**Two-cup vacuum gripper for small robots**

**Who and why**
- Small workshops use light robots and cobots to move flat, smooth parts in short batches.
- Part sizes change often. The operator must re-set the gripper, not buy another.

**What it must do**
- Carry parts up to 0.3 kg, lifted at up to 1 g of acceleration, with twice the holding force needed.
- Hold the same part by an upright face, at rest, with the same factor.
- Set the cup centres anywhere from 30 to 160 mm apart, with one hex key.
- Seal on flat patches 22 mm across, whose heights differ by up to 8 mm.
- Press on the part with no more than 10 N per cup.
- Any setting that turns must hold 1.5 N m once locked.
- Last 2 million picks, indoors and dry, without lubrication.

**Size and mass**
- At most 120 g, without hoses.
- At most 85 mm from the adapter's face to the cup lips.
- Must fit a 170 mm wide bay when the cups are 100 mm apart or closer.

**What it must fit**
- Our robot adapter: a flat round face 36 mm across, standing 15 mm off the robot's flange. It has two M4 threads 10 mm apart and a centring ring 25 mm outside, 21 mm inside and 2 mm high.
- The user's ejector, giving 0.6 bar below ambient, through 6 x 4 mm polyurethane hose.
- Standard ISO metric screws.

**Business**
- 150 a year.
- Middle price: cost matters, but less than easy re-setting.
- We are a small maker of modular gripper kits. There is no budget for moulds, and one person assembles at a bench.

# The design

**What the cups have to hold**

A 0.3 kg part weighs 2.9 N and pulls 5.9 N when lifted at 1 g. With the factor of two, the pair must hold 11.8 N. The patch is 22 mm across, so the cup must be smaller than that, with room for play.

I choose a bought NBR bellows cup with a 17.4 mm lip and a 12 mm bore in its fold. At 0.6 bar it holds 0.06 N/mm² x π x 6² = 6.8 N, so the pair holds 13.6 N. A cup with a 9 mm bore would give 3.8 N, and the pair would fall short.

The frame has a harder case. If a cup is torn off a plate, the vacuum can act over almost the whole lip: 0.06 x π x 8.2² = 12.7 N. I size the structure for that.

**From 30 to 160 mm without a long bar**

The obvious layout is a slotted bar with two sliding cup holders. At 160 mm between centres, and with 16 mm holders, that bar is at least 176 mm long. It stays that long at every setting, so it misses the 170 mm bay.

Instead I use a 143.5 mm crossbar with a swivelling arm near each end. The pivots are 115 mm apart and each arm reaches 33 mm. Turned out, the cups stand 115 + 66 = 181 mm apart. Turned in, they reach 62 mm before the plungers' tails meet the bar's side.

That is still too wide for small parts, so the bar has a second pair of stations 69 mm apart. There the cups go from about 20 to 122 mm, with the hose nipples turned away from each other. The two ranges overlap, so no spacing is lost. The price is that a large change means moving two discs and four screws.

**Locking an arm that turns**

One M4 screw through the pivot would be simplest. At 0.55 N m it pulls 0.55 / (0.2 x 0.004) = 690 N. The disc under its head could turn with the arm, so only the bar's face would hold: 0.2 x 690 N x 10.5 mm = 1.4 N m. That is already too little, and nylon relaxes.

Two screws, 10 mm apart, pass through a clamp disc into the bar. The disc can't turn, so the arm is held on both faces. With 1.4 kN each face holds 2.9 N m. If the preload falls by half, the two together still hold 2.9 N m.

The disc has a 23.5 mm flange and an 18 mm pilot. The pilot locates the slack arm and the flange clamps it. The pilot ends 0.6 mm short of the bar, so all the screw force goes through the flange. A cone would centre better, but it would spread the arm's rim, which is only 1 to 1.5 mm thick beside the seat.

A similar disc in the bar's hub clamps the gripper to the adapter with the user's two screws. Two snap tongues keep it in place when the tool is off the robot. The hub's rear recess, 25.5 mm across and 2.3 mm deep, takes the 2 mm centring ring.

**Following uneven heights**

Each cup sits on a spring plunger with 10 mm of stroke, which covers the 8 mm difference. The spring gives 0.4 N/mm. It is 23 mm long free and 15.5 mm fitted, so it pushes 0.4 x 7.5 = 3 N at rest and 0.4 x 17.5 = 7 N at full stroke. A shoulder on the plunger ends the stroke at a spring length of 5.5 mm, before the coils close.

The hose could join at the stem's rear end, but that needs a long bore through a slender stem and puts the hose beside the adapter. I put the nipple on the side of the plunger's head. The passage is then two short drilled holes that meet inside the moving piece, with no sliding seal. The hose moves with the plunger, so it needs a slack loop.

**Keeping the plunger straight and the nipple in its direction**

A hexagonal stem, 7 mm across flats, slides in an acetal bush at the front of the boss. An acetal collar on the stem's tail slides in the boss's rear bore. The two bear 20 mm apart at both ends of the stroke. With 0.4 mm of play at the bush and 0.2 mm at the collar, the lip can wander about 0.9 mm to each side.

The hexagon alone would wedge under twist after about 6 degrees. Two keys on the collar run in keyways and meet them after about 2 degrees. I allow 50 N mm of twist from the hose. At a radius of 6 mm and a friction of 0.2, this drags 0.2 x 50 / 6 = 1.7 N, against the spring's 3 N.

The same keys stop the plunger on the bush on its way out. The collar stands 3 mm out behind the arm, so it meets the bar's side before the arm can be set where the bar would block the stroke.

**Materials for 150 sets and no moulds**

Crossbar, arms, discs and plungers are laser-sintered PA12. It needs no tooling, and it makes keyways, stepped seats and snap tongues at no extra setup. The bar is about 41 cm³. Milled in aluminium at the same size it would weigh 110 g by itself. A thinner one could pass, but every piece would need machining.

Sintering leaves rough sliding faces and slight porosity. The arm's guide is therefore bored, the stem gets the wider 0.4 mm of play, the air holes are drilled clear of powder, and the plunger's head is dipped in a sealer. Bush and collar are turned from acetal rod, which runs dry against nylon. The bush is broached and the collar's keys are milled. The springs are coiled from stainless steel 304 wire.

Threads cut in nylon would not survive repeated re-setting. Only the plungers' tails have them: they are sintered solid, then drilled 2.5 mm and tapped M3. The bar takes eight headed brass heat-set inserts, melted in from the rear so that the screws pull their heads against it. The 12 mm thickness gives them a 9.5 mm hole with 2.5 mm of nylon in front.

**Strength when a cup is torn off**

With an arm turned out, 12.7 N acts 90.5 mm from the centre, or 1,150 N mm. The weakest section of the bar runs through the hub. Counting only the 11 mm of width left beside the rear recess, it sees 1,150 / (11 x 12² / 6) = 4.4 MPa.

In the arm, the moment at the pivot is 12.7 x 33 = 420 N mm. On the 4.5 mm thick ring under the seat alone, with 8.5 mm of width, this makes 15 MPa. That is an upper bound, since the clamp takes much of the moment first. Both are modest beside the 45 MPa or so that sintered PA12 bears in a single pull. The push of each pick, up to 9.9 N, also bends the arm, by the same sum to 11 MPa, so the life test must cover the arm's fatigue.

**Assembly and service**

Inserts go into the bar, then the centre disc snaps in. A bush is pressed into each arm from behind, its hexagon clocked to the keyways. Cup and spring go on the plunger, the plunger goes in from the front, and the collar follows from behind with one M3 screw. The left plunger goes in with its nipple turned 120 degrees from the right one's. The arms are then laid on the bar and clamped. The clamp screws are tightened again after a day, when the nylon has settled. A worn cup pulls off by hand, and all clamp screws take a 3 mm key.

**Check against the brief**

- **Lifting 0.3 kg at 1 g:** met, 13.6 / 5.9 = 2.3 times with the weight shared evenly. To keep the factor of two, one cup may carry at most 58% of it. A sideways move at 1 g needs 2.94 + 2.94 / 0.5 = 8.8 N at a friction of 0.5, which leaves only 1.5 times. The operating instructions therefore cap sideways moves at 0.5 g in the robot's program and keep them apart from lifting and lowering, which costs some cycle time. That gives 13.6 / (2.94 + 0.5 x 2.94 / 0.5) = 2.3 times, and still 2.1 times at a friction of 0.4.
- **Upright face at rest:** to be tested. Friction gives 0.5 x 13.6 / 2.9 = 2.3 times, but thick parts also peel the cups and must be moved gently.
- **Cup spacing with one key:** met, about 20 to 181 mm over both pairs of stations. With both nipples pointing the same way, the left hose would meet the right plunger at narrow settings, so the left one is turned 120 degrees from the right one. This works with both arms on the side of the bar where the nipples then point away from it. On the other side they would point at each other, so narrow settings must not be made there.
- **22 mm patch:** met. Lip and play together take 19.2 mm, leaving about 1.4 mm each way for the robot and the setting.
- **8 mm height difference:** met for sealing, with 10 mm of stroke. Once lifted, both plungers run out and the part tilts, by 15 degrees at 30 mm spacing. Whether the cups follow is to be tested.
- **10 N push:** 7 N from the spring, but 9.9 N at full stroke with the allowed hose drag and a 1.5 N side load. That leaves no margin, so the spring needs a lower rate before release, and the push is then to be tested.
- **1.5 N m:** met on paper, 2.9 N m after relaxation. The hub's rear face alone holds 2.1 N m at half preload. The relaxation itself is to be tested.
- **2 million picks:** to be tested, mainly for wear of the dry stem. The spring's fatigue has to be worked out first: at 7 N its wire sees about 730 MPa of shear.
- **Mass:** about 100 g, an estimate to be weighed.
- **Length to the lips:** met, 74.5 mm.
- **170 mm bay:** met without the hoses, 151 mm with the arms' corners at their widest. That leaves the hoses about 9 mm on each side, and their loops must still be laid out to fit.
- **Adapter and hose:** to be tested. The adapter's holes match. A 25 mm recess would have no play on its 25 mm ring, so the recess is 0.5 mm wider: I allow 0.2 mm for the ring's tolerance and 0.3 mm for the sintering's. At worst the hub sits 0.5 mm off centre, out of the 1.4 mm left on the patch. The ring's real tolerance isn't given, so the fit must still be gauged. The nipple stands only 4.7 mm out of the head, so the hose's grip is open too.
- **ISO metric screws:** met, with M4 clamp screws and two M3 x 12 pan-head screws in the plungers' tails. Screws for plastics, 2.9 mm thick, would lock themselves there but aren't ISO metric. The M3 screws sit in tapped threads, which re-setting never touches. They lock less well in the nylon, so their hold over the 2 million picks has to be tested.
- **Price:** not costed.

Two weak spots remain. A 1.5 N side load on the lip drags about 1.5 N, and with hose twist that makes 3.2 N, so a plunger may not return until the side load is gone. The softer spring must therefore also be fitted with more preload, above 3.2 N at rest. At full stroke the tail's screw stands 3.4 mm behind the bar. It clears our 36 mm adapter, as the collar stays 25 mm from the centre at 30 mm spacing, but a wider one could foul it at narrow settings.

design.py (build123d, millimetres) builds the pieces and their assembly, and ends with product, the parts list, where each made piece names the folder of its shop programs. Its other words: bodies: what moves as one, the first standing still; joins: how the copies of a body hold; joints: a tree, each at 0 in the pose drawn; holds_by: the pair that keeps a setting, or hand, or load; stops: copies that meet at the end of a range; springs: their two ends; order: each copy with the way it comes from, and how far; show: about six seconds of the product at work; stands: false if it is held, hung or bolted down; mounted: what a wall, door or bench holds; part_of: the larger machine; carries: the load of its use; yearly: how many are made in a year; spec: the ratings, loads, sizes and flows of such a product; tools: tool points with their payload.

FILE: design.py
"""Two-cup vacuum gripper: a crossbar, two swivelling arms, two spring plungers and two bellows cups."""
import math

from build123d import *


# Every piece but the bar inserts and stop screws is built with +z toward the workpiece; places along z count from the crossbar's front face.
EDGE = 0.6  # radius on the outer edges of the sintered pieces
LEAD_IN, SMALL_LEAD_IN = 0.4, 0.3
SWIVEL_PLAY = 0.5  # across a disc in its seat

# Crossbar
BAR_W, BAR_T = 28.5, 12
HUB_D = 36.5
INNER_STATION, OUTER_STATION = 34.5, 57.5
SCREW_PITCH, SCREW_HOLE_D = 10, 4.5
CENTRE_SINK = 2  # the centre disc lies under the bar's face
REGISTER_D, REGISTER_DEPTH = 25.5, 2.3  # centres the hub on the adapter's 25 mm ring, outside the centre disc's catches
INSERT_HOLE_D, INSERT_HOLE_L = 5.6, 9.5  # for a heat-set insert M4: 0.7 under its knurl, with 1.4 of room for the melt
INSERT_RECESS_D = 7.4  # for the insert's head

# Clamp discs
DISC_D = 23.5
FLANGE_T, PILOT_D = 3.5, 18  # the flange clamps, the pilot is the pivot
CLAMP_GAP = 0.6  # under the pilot, so that all the screw force goes through the flange
SEAT_D, PIVOT_D = DISC_D + SWIVEL_PLAY, PILOT_D + SWIVEL_PLAY
CATCH_W, CATCH_T, CATCH_SLIT = 6, 0.8, 0.9  # two flat tongues keep the centre disc captive
CATCH_HOOK, CATCH_ROOT, CATCH_PLAY = 0.5, 1, 0.5
CATCH_LAND, CATCH_ROOM = 0.2, 1.2  # the hook's tip, and the room that the tongue bends into
CATCH_Y, CATCH_FOOT_R = 8.4, 9.1  # the tongue's outer face, inside the pilot's surface, and the foot of its ramp

# Arm
ARM_W, ARM_T = 27, 8
PAD_L, PAD_CORNER, KNEE_BLEND = 26, 1.5, 6
ARM_REACH = 33
BOSS_D, BOSS_L = 16, 22.5
ARM_SETTING = 2

# Plunger
STROKE = 10
STEM_AF = 7
TAIL_D = 6.3  # the stem's round end, inside the stop collar
SHOULDER_D = 9.3  # centres the spring and ends the stroke
HEAD_D, HEAD_L = 11.6, 10
NIPPLE_Z, NIPPLE_ANGLE, NIPPLE_REACH = 4.5, -30, 10.5  # square to one flat of the stem
LEFT_TURN = -120  # of the left plunger in its arm, so that the hoses keep clear at narrow settings
NIPPLE_D, BARB_D, BARB_TIP_D, BARB_L = 4.3, 5, 3.8, 2  # for 6 x 4 polyurethane hose, which seals on both barb and neck
NIPPLE_BORE, SUCTION_BORE = 2, 2.2
SPIGOT_D, SPIGOT_L = 5.5, 3.4  # for the bought cup's 4.5 mm neck
BEAD_D, BEAD_TIP_D, BEAD_L = 7.2, 4.3, 1.9  # the cup's neck snaps over this bead
STEM_HOLE_L, STEM_THREAD_L = 11.5, 10  # cut after sintering: drilled 2.5 and tapped M3, drawn at the thread's full width

# Plunger guide: an acetal bush at the boss's front and the acetal collar in its rear mouth, 20 mm apart over the whole stroke.
# Stem and keyways slide as sintered. The bush takes a side load before the collar can cock, and the keys take the hose's twist.
STEM_PLAY, COLLAR_PLAY, KEY_PLAY = 0.4, 0.2, 0.4  # stem in the bush, collar in the bore, keys in their ways
RIM_T, RIM_AF = 1.5, 7.7  # the boss's front wall holds the bush in and clears the stem
BUSH_SEAT_D, BUSH_L, BUSH_PRESS = 10.5, 5, 0.06
GUIDE_D = 11  # the collar's bore
KEYWAY_D, KEYWAY_W, KEYWAY_OVERRUN = 13, 4, 0.5
KEY_D, KEY_L, KEY_ROOT = 12.5, 3, 0.5  # two keys, which also fork over two flats of the stem
FORK_W, FORK_GAP = 7.1, 0.3  # the gap lets the stem's end seat on the collar's floor
COLLAR_BORE, COLLAR_HOLE_D = 6.5, 3.4
COLLAR_FLOOR = 3  # stands out behind the arm, so that the arm can't be set where the bar would block the stroke

# Spring: 0.4 N/mm, 3 N at rest and 7 N at the end of the stroke
SPRING_OD, SPRING_WIRE, SPRING_COILS = 11, 0.65, 3.5
SPRING_FITTED = 15.5
SPRING_FREE = 23

# Bought bellows cup, 1.5 folds; heights from the neck's back
CUP_H, LIP_D, LIP_LAND = 14.5, 17.4, 0.5
NECK_D, NECK_H = 15, 4.4
GROOVE_D, GROOVE_Z = 11.4, 5
FOLD_D, FOLD_Z, FOLD_ROUND = 15.6, 7.5, 0.6
THROAT_D, THROAT_Z = 8, 11.2
CUP_WALL = 1.3  # measured along a radius
FOLD_BORE = 12
CUP_BORE, CUP_SEAT_L = 4.5, 3.9  # stretched 22% by the spigot and squeezed 13% behind its bead

# Standard parts
CLAMP_D, CLAMP_PITCH, CLAMP_L, CLAMP_HEAD_D, CLAMP_HEAD_H, CLAMP_KEY = 4, 0.7, 20, 7, 4, 3  # ISO 4762 M4x20
STOP_D, STOP_PITCH, STOP_L, STOP_TIP_D, STOP_TIP_L = 3, 0.5, 12, 2.4, 0.3  # pan-head screw ISO 7045 M3x12
STOP_HEAD_D, STOP_HEAD_H, STOP_HEAD_EDGE = 5.6, 2.4, 1
STOP_CROSS_L, STOP_CROSS_W, STOP_CROSS_DEPTH = 3, 0.7, 1.5
WASHER_BORE, WASHER_D, WASHER_T = 4.3, 9, 0.8  # ISO 7089 M4
BAR_INSERT_D, BAR_INSERT_L = 6.3, 8.1  # headed heat-set insert M4, over its knurl
INSERT_HEAD_D, INSERT_HEAD_T, INSERT_CORE_D = 7.1, 0.8, 5.5
KNURL_ROOT_D, KNURL_L, KNURL_PITCH = 5.7, 2.2, 3.2

# Places along the plunger's axis, with the plunger fully out; the stem's end is level with the arm's back
BUSH_Z = BOSS_L - RIM_T - BUSH_L
FORK_Z = BUSH_Z - KEY_L
HEAD_Z = BOSS_L + SPRING_FITTED
CUP_Z = HEAD_Z + HEAD_L
LIP_Z = CUP_Z + CUP_H
SPIGOT_END = HEAD_L + SPIGOT_L + BEAD_L  # from the spring's seat
SUCTION_L = SPIGOT_END - NIPPLE_Z + SUCTION_BORE / 2

COLLAR_D, BUSH_D = GUIDE_D - COLLAR_PLAY, BUSH_SEAT_D + BUSH_PRESS
BUSH_AF, KEY_W = STEM_AF + STEM_PLAY, KEYWAY_W - KEY_PLAY
NIPPLE_WAY = Vector(1, 0, 0).rotate(Axis.Z, NIPPLE_ANGLE)

MOUNT_HEIGHT = ARM_REACH * math.cos(math.radians(ARM_SETTING)) + LIP_D / 2  # of the centre above the floor
ON_BASE = (Align.CENTER, Align.CENTER, Align.MIN)
HANGING = (Align.CENTER, Align.CENTER, Align.MAX)
FROM_BEHIND = Rot(180, 0, 0)
STATION_HOLES = [(side * x, y * SCREW_PITCH / 2) for side in (-1, 1) for x in (OUTER_STATION, INNER_STATION) for y in (1, -1)]


def turned(points):
    """The half section through (radius, z) points, to be revolved about z."""
    with BuildSketch(Plane.XZ) as section:
        Polygon(*points, align=None)
    return section.sketch


def seat_points(face, floor, back):
    """The stepped seat of a clamp disc, with its lead-ins."""
    seat, pivot = SEAT_D / 2, PIVOT_D / 2
    return [(0, face), (seat + SMALL_LEAD_IN, face), (seat, face - SMALL_LEAD_IN), (seat, floor), (pivot + SMALL_LEAD_IN, floor),
            (pivot, floor - SMALL_LEAD_IN), (pivot, back), (0, back)]


def disc_points(height):
    """Flange and pilot of a clamp disc, its face on z = 0."""
    rim, pilot = DISC_D / 2, PILOT_D / 2
    return [(0, 0), (rim - LEAD_IN, 0), (rim, -LEAD_IN), (rim, SMALL_LEAD_IN - FLANGE_T), (rim - SMALL_LEAD_IN, -FLANGE_T),
            (pilot, -FLANGE_T), (pilot, LEAD_IN - height), (pilot - LEAD_IN, -height), (0, -height)]


def make_crossbar():
    with BuildPart() as bar:
        with BuildSketch():
            SlotCenterToCenter(2 * OUTER_STATION, BAR_W)
            Circle(HUB_D / 2)
        extrude(amount=-BAR_T)
        fillet(bar.edges().filter_by(Plane.XY), EDGE)
        # Seat of the centre disc, and the register for the adapter behind it
        revolve(turned(seat_points(0, -CENTRE_SINK - FLANGE_T, -BAR_T)), Axis.Z, mode=Mode.SUBTRACT)
        with Locations((0, 0, -BAR_T)):
            Cylinder(REGISTER_D / 2, REGISTER_DEPTH, align=ON_BASE, mode=Mode.SUBTRACT)
            Cone(REGISTER_D / 2 + LEAD_IN, REGISTER_D / 2, LEAD_IN, align=ON_BASE, mode=Mode.SUBTRACT)
        # Four stations of two holes; each insert is melted in from the rear until its head seats
        with Locations(*STATION_HOLES):
            CounterSinkHole(SCREW_HOLE_D / 2, SCREW_HOLE_D / 2 + LEAD_IN, counter_sink_angle=90)
        with Locations(*[Pos(x, y, -BAR_T) * FROM_BEHIND for x, y in STATION_HOLES]):
            CounterBoreHole(INSERT_HOLE_D / 2, INSERT_RECESS_D / 2, INSERT_HEAD_T, INSERT_HOLE_L)
    return bar.part


def make_arm():
    half, knee, boss = ARM_W / 2, -PAD_L / 2, BOSS_D / 2
    # The flanks run from the pad's corners to their tangent points on the boss
    run = ARM_REACH + knee
    angle = math.atan2(run, half) - math.acos(boss / math.hypot(half, run))
    tangent_x, tangent_y = boss * math.cos(angle), boss * math.sin(angle) - ARM_REACH
    with BuildPart() as arm:
        with BuildSketch() as plate:
            with BuildLine():
                Polyline((tangent_x, tangent_y), (half, knee), (half, -knee), (-half, -knee), (-half, knee), (-tangent_x, tangent_y))
                ThreePointArc((-tangent_x, tangent_y), (0, -ARM_REACH - boss), (tangent_x, tangent_y))
            make_face()
            fillet(plate.vertices().group_by(Axis.Y)[-2], KNEE_BLEND)
            fillet(plate.vertices().group_by(Axis.Y)[-1], PAD_CORNER)
        extrude(amount=ARM_T)
        fillet(arm.edges().filter_by(Plane.XY), EDGE)
        # The boss runs through to the back, where its square edge stands out of the plate's rounded one
        with Locations((0, -ARM_REACH, 0)):
            Cylinder(boss, BOSS_L, rotation=(0, 0, -90), align=ON_BASE)
        fillet(arm.edges().group_by(Axis.Z)[-1], EDGE)
        revolve(turned(seat_points(ARM_T, ARM_T - FLANGE_T, 0)), Axis.Z, mode=Mode.SUBTRACT)
        # Plunger guide, from the rear: the collar's bore with two keyways, the bush's seat, and the stem's way through the front wall
        with Locations((0, -ARM_REACH, 0)):
            Cylinder(GUIDE_D / 2, BUSH_Z - SMALL_LEAD_IN, align=ON_BASE, mode=Mode.SUBTRACT)
        with Locations((0, -ARM_REACH, BUSH_Z - SMALL_LEAD_IN)):
            Cone(GUIDE_D / 2, BUSH_SEAT_D / 2, SMALL_LEAD_IN, align=ON_BASE, mode=Mode.SUBTRACT)
        with Locations((0, -ARM_REACH, BUSH_Z)):
            Cylinder(BUSH_SEAT_D / 2, BUSH_L, align=ON_BASE, mode=Mode.SUBTRACT)
        with BuildSketch():
            with Locations((0, -ARM_REACH)):
                Circle(KEYWAY_D / 2)
                Rectangle(KEYWAY_W, BOSS_D, mode=Mode.INTERSECT)
        extrude(amount=BUSH_Z + KEYWAY_OVERRUN, mode=Mode.SUBTRACT)
        with BuildSketch():
            with Locations((0, -ARM_REACH)):
                RegularPolygon(RIM_AF / 2, 6, major_radius=False)
        extrude(amount=BOSS_L, mode=Mode.SUBTRACT)
        chamfer(arm.faces().sort_by(Axis.Z)[-1].inner_wires()[0].edges(), SMALL_LEAD_IN)
        chamfer(arm.faces().sort_by(Axis.Z)[0].inner_wires().sort_by(Axis.Y)[0].edges(), LEAD_IN)
    return arm.part


def make_arm_disc():
    with BuildPart() as disc:
        revolve(turned(disc_points(ARM_T - CLAMP_GAP)), Axis.Z)
        with GridLocations(SCREW_PITCH, 0, 2, 1):
            Hole(SCREW_HOLE_D / 2)
    return disc.part


def make_centre_disc():
    height = BAR_T - CENTRE_SINK - CLAMP_GAP
    inner, hook = CATCH_Y - CATCH_T, PIVOT_D / 2 + CATCH_HOOK
    hook_z = CENTRE_SINK + REGISTER_DEPTH - BAR_T - CATCH_PLAY
    with BuildPart() as disc:
        revolve(turned(disc_points(height)), Axis.Z)
        # Tool mount: two M4 screws at 10 mm pitch draw the disc toward the robot's adapter
        with GridLocations(SCREW_PITCH, 0, 2, 1):
            Hole(SCREW_HOLE_D / 2)
        # Two tongues, each standing free in a pocket, with a ramped hook at the end
        with BuildSketch(Plane.XY.offset(-height)):
            Rectangle(CATCH_W + 2 * CATCH_SLIT, 2 * (CATCH_Y + CATCH_SLIT))
            Rectangle(DISC_D, 2 * (inner - CATCH_ROOM), mode=Mode.SUBTRACT)
        extrude(amount=height - CATCH_ROOT, mode=Mode.SUBTRACT)
        with BuildPart():
            with BuildSketch(Plane.YZ):
                Polygon((inner, -CATCH_ROOT), (inner, -height), (hook, -height), (hook, hook_z), (CATCH_Y, hook_z), (CATCH_Y, -CATCH_ROOT), align=None)
            extrude(amount=CATCH_W / 2, both=True)
            mirror(about=Plane.XZ)
            revolve(turned([(0, 0), (hook, 0), (hook, hook_z - CATCH_LAND), (CATCH_FOOT_R, -height), (0, -height)]), Axis.Z, mode=Mode.INTERSECT)
    return disc.part


def make_plunger():
    """z = 0 is the spring's seat on the head."""
    shoulder_l = SPRING_FITTED - STROKE
    head, bead_z = HEAD_D / 2, HEAD_L + SPIGOT_L
    with BuildPart() as plunger:
        with BuildSketch():
            RegularPolygon(STEM_AF / 2, 6, major_radius=False)
        extrude(amount=FORK_Z + FORK_GAP - HEAD_Z)
        chamfer(plunger.edges().group_by(Axis.Z)[0], SMALL_LEAD_IN)
        Cylinder(TAIL_D / 2, HEAD_Z, align=HANGING)
        chamfer(plunger.edges().group_by(Axis.Z)[0], LEAD_IN)
        revolve(turned([(0, -shoulder_l), (SHOULDER_D / 2, -shoulder_l), (SHOULDER_D / 2, 0), (head, 0), (head, HEAD_L - LEAD_IN),
                        (head - LEAD_IN, HEAD_L), (SPIGOT_D / 2, HEAD_L), (SPIGOT_D / 2, bead_z), (BEAD_D / 2, bead_z),
                        (BEAD_D / 2, bead_z + LEAD_IN), (BEAD_TIP_D / 2, SPIGOT_END), (0, SPIGOT_END)]), Axis.Z)
        # Hose nipple on the side of the head
        nipple = Plane((0, 0, NIPPLE_Z), x_dir=(0, 0, 1), z_dir=NIPPLE_WAY)
        with Locations(nipple):
            Cylinder(NIPPLE_D / 2, NIPPLE_REACH - BARB_L, align=ON_BASE)
        with Locations(nipple.offset(NIPPLE_REACH - BARB_L)):
            Cone(BARB_D / 2, BARB_TIP_D / 2, BARB_L, align=ON_BASE)
        # Vacuum passage from the nipple to the cup
        with Locations(nipple):
            Cylinder(NIPPLE_BORE / 2, NIPPLE_REACH, align=ON_BASE, mode=Mode.SUBTRACT)
        with Locations((0, 0, SPIGOT_END)):
            Hole(SUCTION_BORE / 2, SUCTION_L)
        # Tapped hole of the stop screw, in the round tail only
        with Locations(Pos(0, 0, -HEAD_Z) * FROM_BEHIND):
            CounterSinkHole(STOP_D / 2, STOP_D / 2 + SMALL_LEAD_IN, STEM_HOLE_L, 90)
    return plunger.part


def make_guide_bush():
    with BuildPart() as bush:
        Cylinder(BUSH_D / 2, BUSH_L, align=ON_BASE)
        chamfer(bush.edges().filter_by(GeomType.CIRCLE), SMALL_LEAD_IN)
        with BuildSketch():
            RegularPolygon(BUSH_AF / 2, 6, major_radius=False)
        extrude(amount=BUSH_L, mode=Mode.SUBTRACT)
        with Locations((0, 0, BUSH_L)):
            CounterSinkHole(BUSH_AF / 2, BUSH_AF / 2 + LEAD_IN, counter_sink_angle=90)
    return bush.part


def make_stop_collar():
    """Rear guide, keys and stop in one. z = 0 is the floor that the stem's end bears on."""
    body, key, hole, bore = COLLAR_D / 2, KEY_D / 2, COLLAR_HOLE_D / 2, COLLAR_BORE / 2
    with BuildPart() as collar:
        revolve(turned([(hole, -COLLAR_FLOOR), (body - SMALL_LEAD_IN, -COLLAR_FLOOR), (body, SMALL_LEAD_IN - COLLAR_FLOOR),
                        (body, FORK_Z + KEY_ROOT), (key, FORK_Z + KEY_ROOT), (key, BUSH_Z - SMALL_LEAD_IN), (key - SMALL_LEAD_IN, BUSH_Z),
                        (bore, BUSH_Z), (bore, 0), (hole, 0)]), Axis.Z)
        # The flange is cut away but for the two keys
        with BuildSketch(Plane.XY.offset(FORK_Z)):
            Circle(KEYWAY_D / 2)
            Rectangle(KEY_W, KEYWAY_D, mode=Mode.SUBTRACT)
            Rectangle(KEY_D, FORK_W)
        extrude(amount=KEY_L, mode=Mode.SUBTRACT)
    return collar.part


def make_spring():
    # The coils are drawn as their envelope
    with BuildPart() as spring:
        Cylinder(SPRING_OD / 2, SPRING_FITTED, align=ON_BASE)
        Hole(SPRING_OD / 2 - SPRING_WIRE)
    return spring.part


def make_cup():
    """z = 0 is the neck's back, which lies on the plunger's head."""
    bore, neck, groove, fold, throat, lip = (d / 2 for d in (CUP_BORE, NECK_D, GROOVE_D, FOLD_D, THROAT_D, LIP_D))
    crest = CUP_WALL / 2
    neck_corners = [(neck, 0), (neck, NECK_H)]
    outer_folds = [(groove, GROOVE_Z), (fold, FOLD_Z - crest / 2), (fold, FOLD_Z + crest), (throat + CUP_WALL, THROAT_Z - crest / 2)]
    sealing_lip = [(lip, CUP_H - LIP_LAND), (lip, CUP_H), (lip - LIP_LAND, CUP_H)]
    inner_folds = [(throat, THROAT_Z), (throat, THROAT_Z - crest), (FOLD_BORE / 2, FOLD_Z + crest), (FOLD_BORE / 2, FOLD_Z - crest),
                   (groove - CUP_WALL, GROOVE_Z)]
    spigot_seat = [(groove - CUP_WALL, CUP_SEAT_L), (bore, CUP_SEAT_L), (bore, LEAD_IN), (bore + LEAD_IN, 0)]
    with BuildPart() as cup:
        with BuildSketch(Plane.XZ) as section:
            Polygon(*neck_corners, *outer_folds, *sealing_lip, *inner_folds, *spigot_seat, align=None)
            for corners, radius in ((neck_corners, EDGE), (outer_folds + inner_folds, FOLD_ROUND)):
                fillet([section.vertices().sort_by_distance(corner)[0] for corner in corners], radius)
        revolve(axis=Axis.Z)
    return cup.part


def make_clamp_screw():
    with BuildPart() as screw:
        Cylinder(CLAMP_HEAD_D / 2, CLAMP_HEAD_H, align=ON_BASE)
        Cylinder(CLAMP_D / 2, CLAMP_L, align=HANGING)
        levels = screw.edges().group_by(Axis.Z)
        chamfer(levels[0] + levels[-1], LEAD_IN)
        with BuildSketch(Plane.XY.offset(CLAMP_HEAD_H)):
            RegularPolygon(CLAMP_KEY / 2, 6, major_radius=False)
        extrude(amount=-0.55 * CLAMP_HEAD_H, mode=Mode.SUBTRACT)
    return screw.part


def make_stop_screw():
    shank, head = STOP_D / 2, STOP_HEAD_D / 2
    with BuildPart() as screw:
        revolve(turned([(0, STOP_HEAD_H), (head - STOP_HEAD_EDGE, STOP_HEAD_H), (head, STOP_HEAD_H - STOP_HEAD_EDGE), (head, 0), (shank, 0),
                        (shank, STOP_TIP_L - STOP_L), (STOP_TIP_D / 2, -STOP_L), (0, -STOP_L)]), Axis.Z)
        with BuildSketch(Plane.XY.offset(STOP_HEAD_H)):
            Rectangle(STOP_CROSS_L, STOP_CROSS_W)
            Rectangle(STOP_CROSS_W, STOP_CROSS_L)
        extrude(amount=-STOP_CROSS_DEPTH, mode=Mode.SUBTRACT)
    return screw.part


def make_washer():
    with BuildPart() as washer:
        Cylinder(WASHER_D / 2, WASHER_T, align=ON_BASE)
        Hole(WASHER_BORE / 2)
    return washer.part


def make_bar_insert():
    with BuildPart() as insert:
        Cylinder(INSERT_HEAD_D / 2, INSERT_HEAD_T, align=HANGING)
        Cylinder(INSERT_CORE_D / 2, BAR_INSERT_L, align=HANGING)
        # Two knurled bands, drawn at their root: the teeth, 6.3 across, stand in the melted nylon
        with Locations(*[(0, 0, KNURL_L - INSERT_HEAD_T - k * KNURL_PITCH) for k in (1, 2)]):
            Cylinder(KNURL_ROOT_D / 2, KNURL_L, align=HANGING)
        Hole(CLAMP_D / 2)
    return insert.part


if __name__ == "__main__":
    crossbar, arm, arm_disc, centre_disc = make_crossbar(), make_arm(), make_arm_disc(), make_centre_disc()
    plunger, guide_bush, stop_collar, spring, cup = make_plunger(), make_guide_bush(), make_stop_collar(), make_spring(), make_cup()
    clamp_screw, stop_screw, washer, bar_insert = make_clamp_screw(), make_stop_screw(), make_washer(), make_bar_insert()

    tool = Location((0, 0, MOUNT_HEIGHT), (90, 0, 0))  # the cups point to -y, the arms hang down
    pivots = [tool * Pos(side * OUTER_STATION, 0, 0) for side in (-1, 1)]
    settings = [pivot * Rot(0, 0, ARM_SETTING) for pivot in pivots]
    guides = [setting * Pos(0, -ARM_REACH, 0) for setting in settings]
    clamps = [pivot * Pos(0, y * SCREW_PITCH / 2, ARM_T) for pivot in pivots for y in (1, -1)]

    assembly = Compound(children=[
        tool * Pos(0, 0, -CENTRE_SINK) * centre_disc,  # Centre disc-1
        tool * crossbar,  # Crossbar-1
        *[tool * Pos(x, y, -BAR_T) * FROM_BEHIND * bar_insert for x, y in STATION_HOLES],  # Bar insert
        *[setting * arm for setting in settings],  # Arm
        *[guide * Pos(0, 0, BUSH_Z) * guide_bush for guide in guides],  # Guide bush
        *[pivot * Pos(0, 0, ARM_T) * Rot(0, 0, 90) * arm_disc for pivot in pivots],  # Arm disc
        *[clamp * washer for clamp in clamps],  # Washer
        *[clamp * Pos(0, 0, WASHER_T) * clamp_screw for clamp in clamps],  # Clamp screw
        *[guide * Pos(0, 0, BOSS_L) * spring for guide in guides],  # Spring
        *[guide * Pos(0, 0, HEAD_Z) * Rot(0, 0, turn) * plunger for guide, turn in zip(guides, (LEFT_TURN, 0))],  # Plunger
        *[guide * stop_collar for guide in guides],  # Stop collar
        *[guide * Pos(0, 0, -COLLAR_FLOOR) * FROM_BEHIND * stop_screw for guide in guides],  # Stop screw
        *[guide * Pos(0, 0, CUP_Z) * cup for guide in guides],  # Bellows cup
    ])


FRONT, REAR = [0, -1, 0], [0, 1, 0]
SIDES = {"left": (1, -OUTER_STATION), "right": (2, OUTER_STATION)}  # copy number, place along the bar
VACUUM_BAR = 0.6  # below ambient
CUP_NEWTONS = VACUUM_BAR / 10 * math.pi * (FOLD_BORE / 2) ** 2  # a cup holds 6.8 N, by the bore of its fold
TEAR_OFF_NEWTONS = VACUUM_BAR / 10 * math.pi * (LIP_D / 2 - LIP_LAND) ** 2  # 12.7 N, by its lip: the most that it can put on the frame
PAYLOAD_KG = 0.3  # estimate: the cups hold 4.6 times this on a level face, and 2.3 times at 1 g of acceleration
TAIL_ANGLE = math.degrees(math.asin((BAR_W + COLLAR_D) / 2 / ARM_REACH))  # between arm and bar, where the collar meets the bar's side


def on_guide(x, z, radius=0):
    """A point at z on a plunger's axis, or that far out along its nipple."""
    way = NIPPLE_WAY.rotate(Axis.Z, LEFT_TURN if x < 0 else 0)
    spot = (Vector(0, -ARM_REACH) + way * radius).rotate(Axis.Z, ARM_SETTING)
    return [x + spot.X, -z, MOUNT_HEIGHT + spot.Y]


def swivel_range(x):
    """An arm turns from one side of the bar round its end to the other: 287 degrees."""
    outward = math.copysign(90, x) - ARM_SETTING
    return [outward - (180 - TAIL_ANGLE), outward + (180 - TAIL_ANGLE)]


def side_steps(side, n):
    """One plunger goes into its arm, and the arm is clamped on the bar."""
    pair = (2 * n - 1, 2 * n)
    return [
        {"group": f"{side} plunger", "steps": [
            {"put": [f"Plunger-{n}"]},
            {"put": [f"Bellows cup-{n}"], "from": FRONT, "travel": 10},
            {"put": [f"Spring-{n}"], "from": REAR, "travel": 45}]},
        {"group": f"{side} arm", "steps": [
            {"put": [f"Arm-{n}"]},
            {"put": [f"Guide bush-{n}"], "from": REAR, "travel": 25},
            {"put": [f"@{side} plunger"], "from": FRONT, "travel": 30},
            {"put": [f"Stop collar-{n}"], "from": REAR, "travel": 20},
            {"put": [f"Stop screw-{n}"], "from": REAR, "travel": 20}]},
        {"put": [f"@{side} arm"], "from": FRONT, "travel": 15},
        {"put": [f"Arm disc-{n}"], "from": FRONT, "travel": 15},
        {"put": [f"Washer-{k}" for k in pair], "from": FRONT, "travel": 10},
        {"put": [f"Clamp screw-{k}" for k in pair], "from": FRONT, "travel": 25},
    ]


bar_inserts = [f"Bar insert-{k + 1}" for k in range(len(STATION_HOLES))]

product = {
    "name": "Two-cup vacuum gripper",
    "yearly": 150,
    "part_of": "robot arm",
    "stands": False,
    # The robot's adapter holds the centre disc by two M4 screws, and bears on the hub's rear face as well
    "mounted": ["Centre disc-1"],
    "pieces": {
        "Crossbar": {"folder": "crossbar", "material": "PA12", "finish": "#383534 plastic"},
        "Arm": {"folder": "arm", "material": "PA12", "finish": "#383534 plastic"},
        "Centre disc": {"folder": "centre_disc", "material": "PA12", "finish": "#e8433c plastic"},
        "Arm disc": {"folder": "arm_disc", "material": "PA12", "finish": "#e8433c plastic"},
        "Plunger": {"folder": "plunger", "material": "PA12", "finish": "#f1eeea plastic",
                    "threads": [{"male": False, "d": STOP_D, "pitch": STOP_PITCH, "from": [0, 0, -HEAD_Z], "to": [0, 0, STEM_THREAD_L - HEAD_Z]}]},
        "Guide bush": {"folder": "guide_bush", "material": "acetal (POM)", "finish": "black plastic"},
        "Stop collar": {"folder": "stop_collar", "material": "acetal (POM)", "finish": "black plastic"},
        "Spring": {"folder": "spring", "material": "stainless steel 304", "finish": "stainless steel"},
        "Bellows cup": {"bought": f"bellows suction cup {LIP_D:.0f} mm, 1.5 folds, NBR 55 Shore A, push-on neck {CUP_BORE} mm, {CUP_NEWTONS:.1f} N",
                        "material": "rubber NBR", "finish": "black rubber", "grams": 1.4},
        # Plain, free-running screws: they are slackened for each new setting
        "Clamp screw": {"bought": "ISO4762 M4x20", "finish": "zinc steel"},
        "Washer": {"bought": "ISO7089 M4", "finish": "zinc steel"},
        "Bar insert": {"bought": f"headed heat-set insert M4 x {BAR_INSERT_L}, knurl {BAR_INSERT_D}, for a {INSERT_HOLE_D} hole",
                       "material": "brass", "finish": "nickel", "grams": 1.2,
                       "threads": [{"male": False, "d": CLAMP_D, "pitch": CLAMP_PITCH, "from": [0, 0, 0], "to": [0, 0, -BAR_INSERT_L]}]},
        # Its thread is tapped into the plunger's tail, which re-setting never touches
        "Stop screw": {"bought": "ISO7045 M3x12", "finish": "zinc steel"},
    },
    "bodies": {
        "mount": ["Centre disc-1"],
        "bar": ["Crossbar-1", *bar_inserts, "Arm disc-1", "Arm disc-2", *[f"{name}-{k}" for name in ("Washer", "Clamp screw") for k in (1, 2, 3, 4)]],
        **{f"{side} arm": [f"Arm-{n}", f"Guide bush-{n}", f"Spring-{n}"] for side, (n, x) in SIDES.items()},
        **{f"{side} plunger": [f"{name}-{n}" for name in ("Plunger", "Stop collar", "Stop screw", "Bellows cup")] for side, (n, x) in SIDES.items()},
    },
    "joins": [
        # The inserts are melted in with a hot tip: the knurl takes the screw's torque and, with the head, its pull (4.3 MPa of shear)
        *[[insert, "Crossbar-1", "press"] for insert in bar_inserts],
        # The press mandrel runs in the keyways and clocks the bush's hexagon to them
        *[[f"Guide bush-{n}", f"Arm-{n}", "press"] for n, x in SIDES.values()],
        *[[f"Bellows cup-{n}", f"Plunger-{n}", "snap"] for n, x in SIDES.values()],
        # The catches only keep the disc captive; the bar still turns on it
        ["Centre disc-1", "Crossbar-1", "snap"],
    ],
    "joints": [
        # Off the robot the bar turns freely. Disc and hub are pressed together, and hold 4 N m, only by the user's
        # two M4 screws into the adapter, which are not part of the product
        {"name": "centre", "type": "hinge", "on": "mount", "moves": "bar", "at": [0, 0, MOUNT_HEIGHT], "axis": FRONT,
         "holds_by": ["Centre disc-1", "Crossbar-1"]},
        # Two M4 screws at 0.55 N m press each arm between disc and bar with 1.4 kN: 14 MPa under the washers, 11 under the flange.
        # At a friction of 0.2 bar and flange hold 3 N m each, and still 3 N m together when the nylon has relaxed by half
        *[{"name": f"{side} swivel", "type": "hinge", "on": "bar", "moves": f"{side} arm", "at": [x, 0, MOUNT_HEIGHT], "axis": FRONT,
           "range": swivel_range(x), "holds_by": [f"Arm disc-{n}", f"Arm-{n}"]} for side, (n, x) in SIDES.items()],
        # The keys meet their ways after 2 degrees of twist, before the hexagon could wedge in its bush at 6
        *[{"name": f"{side} stroke", "type": "slide", "on": f"{side} arm", "moves": f"{side} plunger", "at": on_guide(x, BOSS_L), "axis": REAR,
           "range": [0, STROKE]} for side, (n, x) in SIDES.items()],
    ],
    "stops": [
        *[{"joint": f"{side} swivel", "at": end, "between": [f"Stop collar-{n}", "Crossbar-1"]}
          for side, (n, x) in SIDES.items() for end in swivel_range(x)],
        *[{"joint": f"{side} stroke", "at": 0, "between": [f"Stop collar-{n}", f"Guide bush-{n}"]} for side, (n, x) in SIDES.items()],
        *[{"joint": f"{side} stroke", "at": STROKE, "between": [f"Plunger-{n}", f"Arm-{n}"]} for side, (n, x) in SIDES.items()],
    ],
    "springs": [{"copy": f"Spring-{n}", "from": [f"{side} arm", on_guide(x, BOSS_L)], "to": [f"{side} plunger", on_guide(x, HEAD_Z)]}
                for side, (n, x) in SIDES.items()],
    "tools": [{"on": f"Bellows cup-{n}", "at": on_guide(x, LIP_Z), "payload_kg": PAYLOAD_KG / 2} for n, x in SIDES.values()],
    # The frame bears both cups being torn off at once; this is not what they lift
    "carries": [{"on": ["Bellows cup-1", "Bellows cup-2"], "newtons": 2 * TEAR_OFF_NEWTONS, "way": FRONT}],
    "order": [
        {"put": ["Crossbar-1"]},
        {"put": bar_inserts, "from": REAR, "travel": 12},
        {"put": ["Centre disc-1"], "from": FRONT, "travel": 15},
        *[step for side, (n, x) in SIDES.items() for step in side_steps(side, n)],
    ],
    "show": [
        {"move": {"left stroke": STROKE, "right stroke": STROKE / 2}, "seconds": 0.6},
        {"move": {"left stroke": 0, "right stroke": 0}, "seconds": 0.6},
        {"move": {"left swivel": -90 - ARM_SETTING, "right swivel": 90 - ARM_SETTING}, "seconds": 1.1},
        {"move": {"centre": 20}, "seconds": 0.6},
        {"move": {"left stroke": STROKE, "right stroke": STROKE}, "seconds": 0.7},
        {"move": {"left stroke": 0, "right stroke": 0}, "seconds": 0.7},
        {"move": {"centre": 0}, "seconds": 0.6},
        {"move": {"left swivel": 0, "right swivel": 0}, "seconds": 1.1},
    ],
    "spec": {
        "grams": 100,
        "mates": [["Centre disc-1", f"holes {SCREW_PITCH}"]],
        # No electrics: valve, ejector and vacuum switch are on the robot, and one hose goes to each nipple
        "flows": [{"of": "air", "bar": -VACUUM_BAR, "in": on_guide(x, LIP_Z - 1), "out": on_guide(x, HEAD_Z + NIPPLE_Z, NIPPLE_REACH - 1),
                   "bore": NIPPLE_BORE} for n, x in SIDES.values()],
        "loads": [{"joint": f"{side} swivel", "newton_metres": 1.5} for side in SIDES],
    },
}
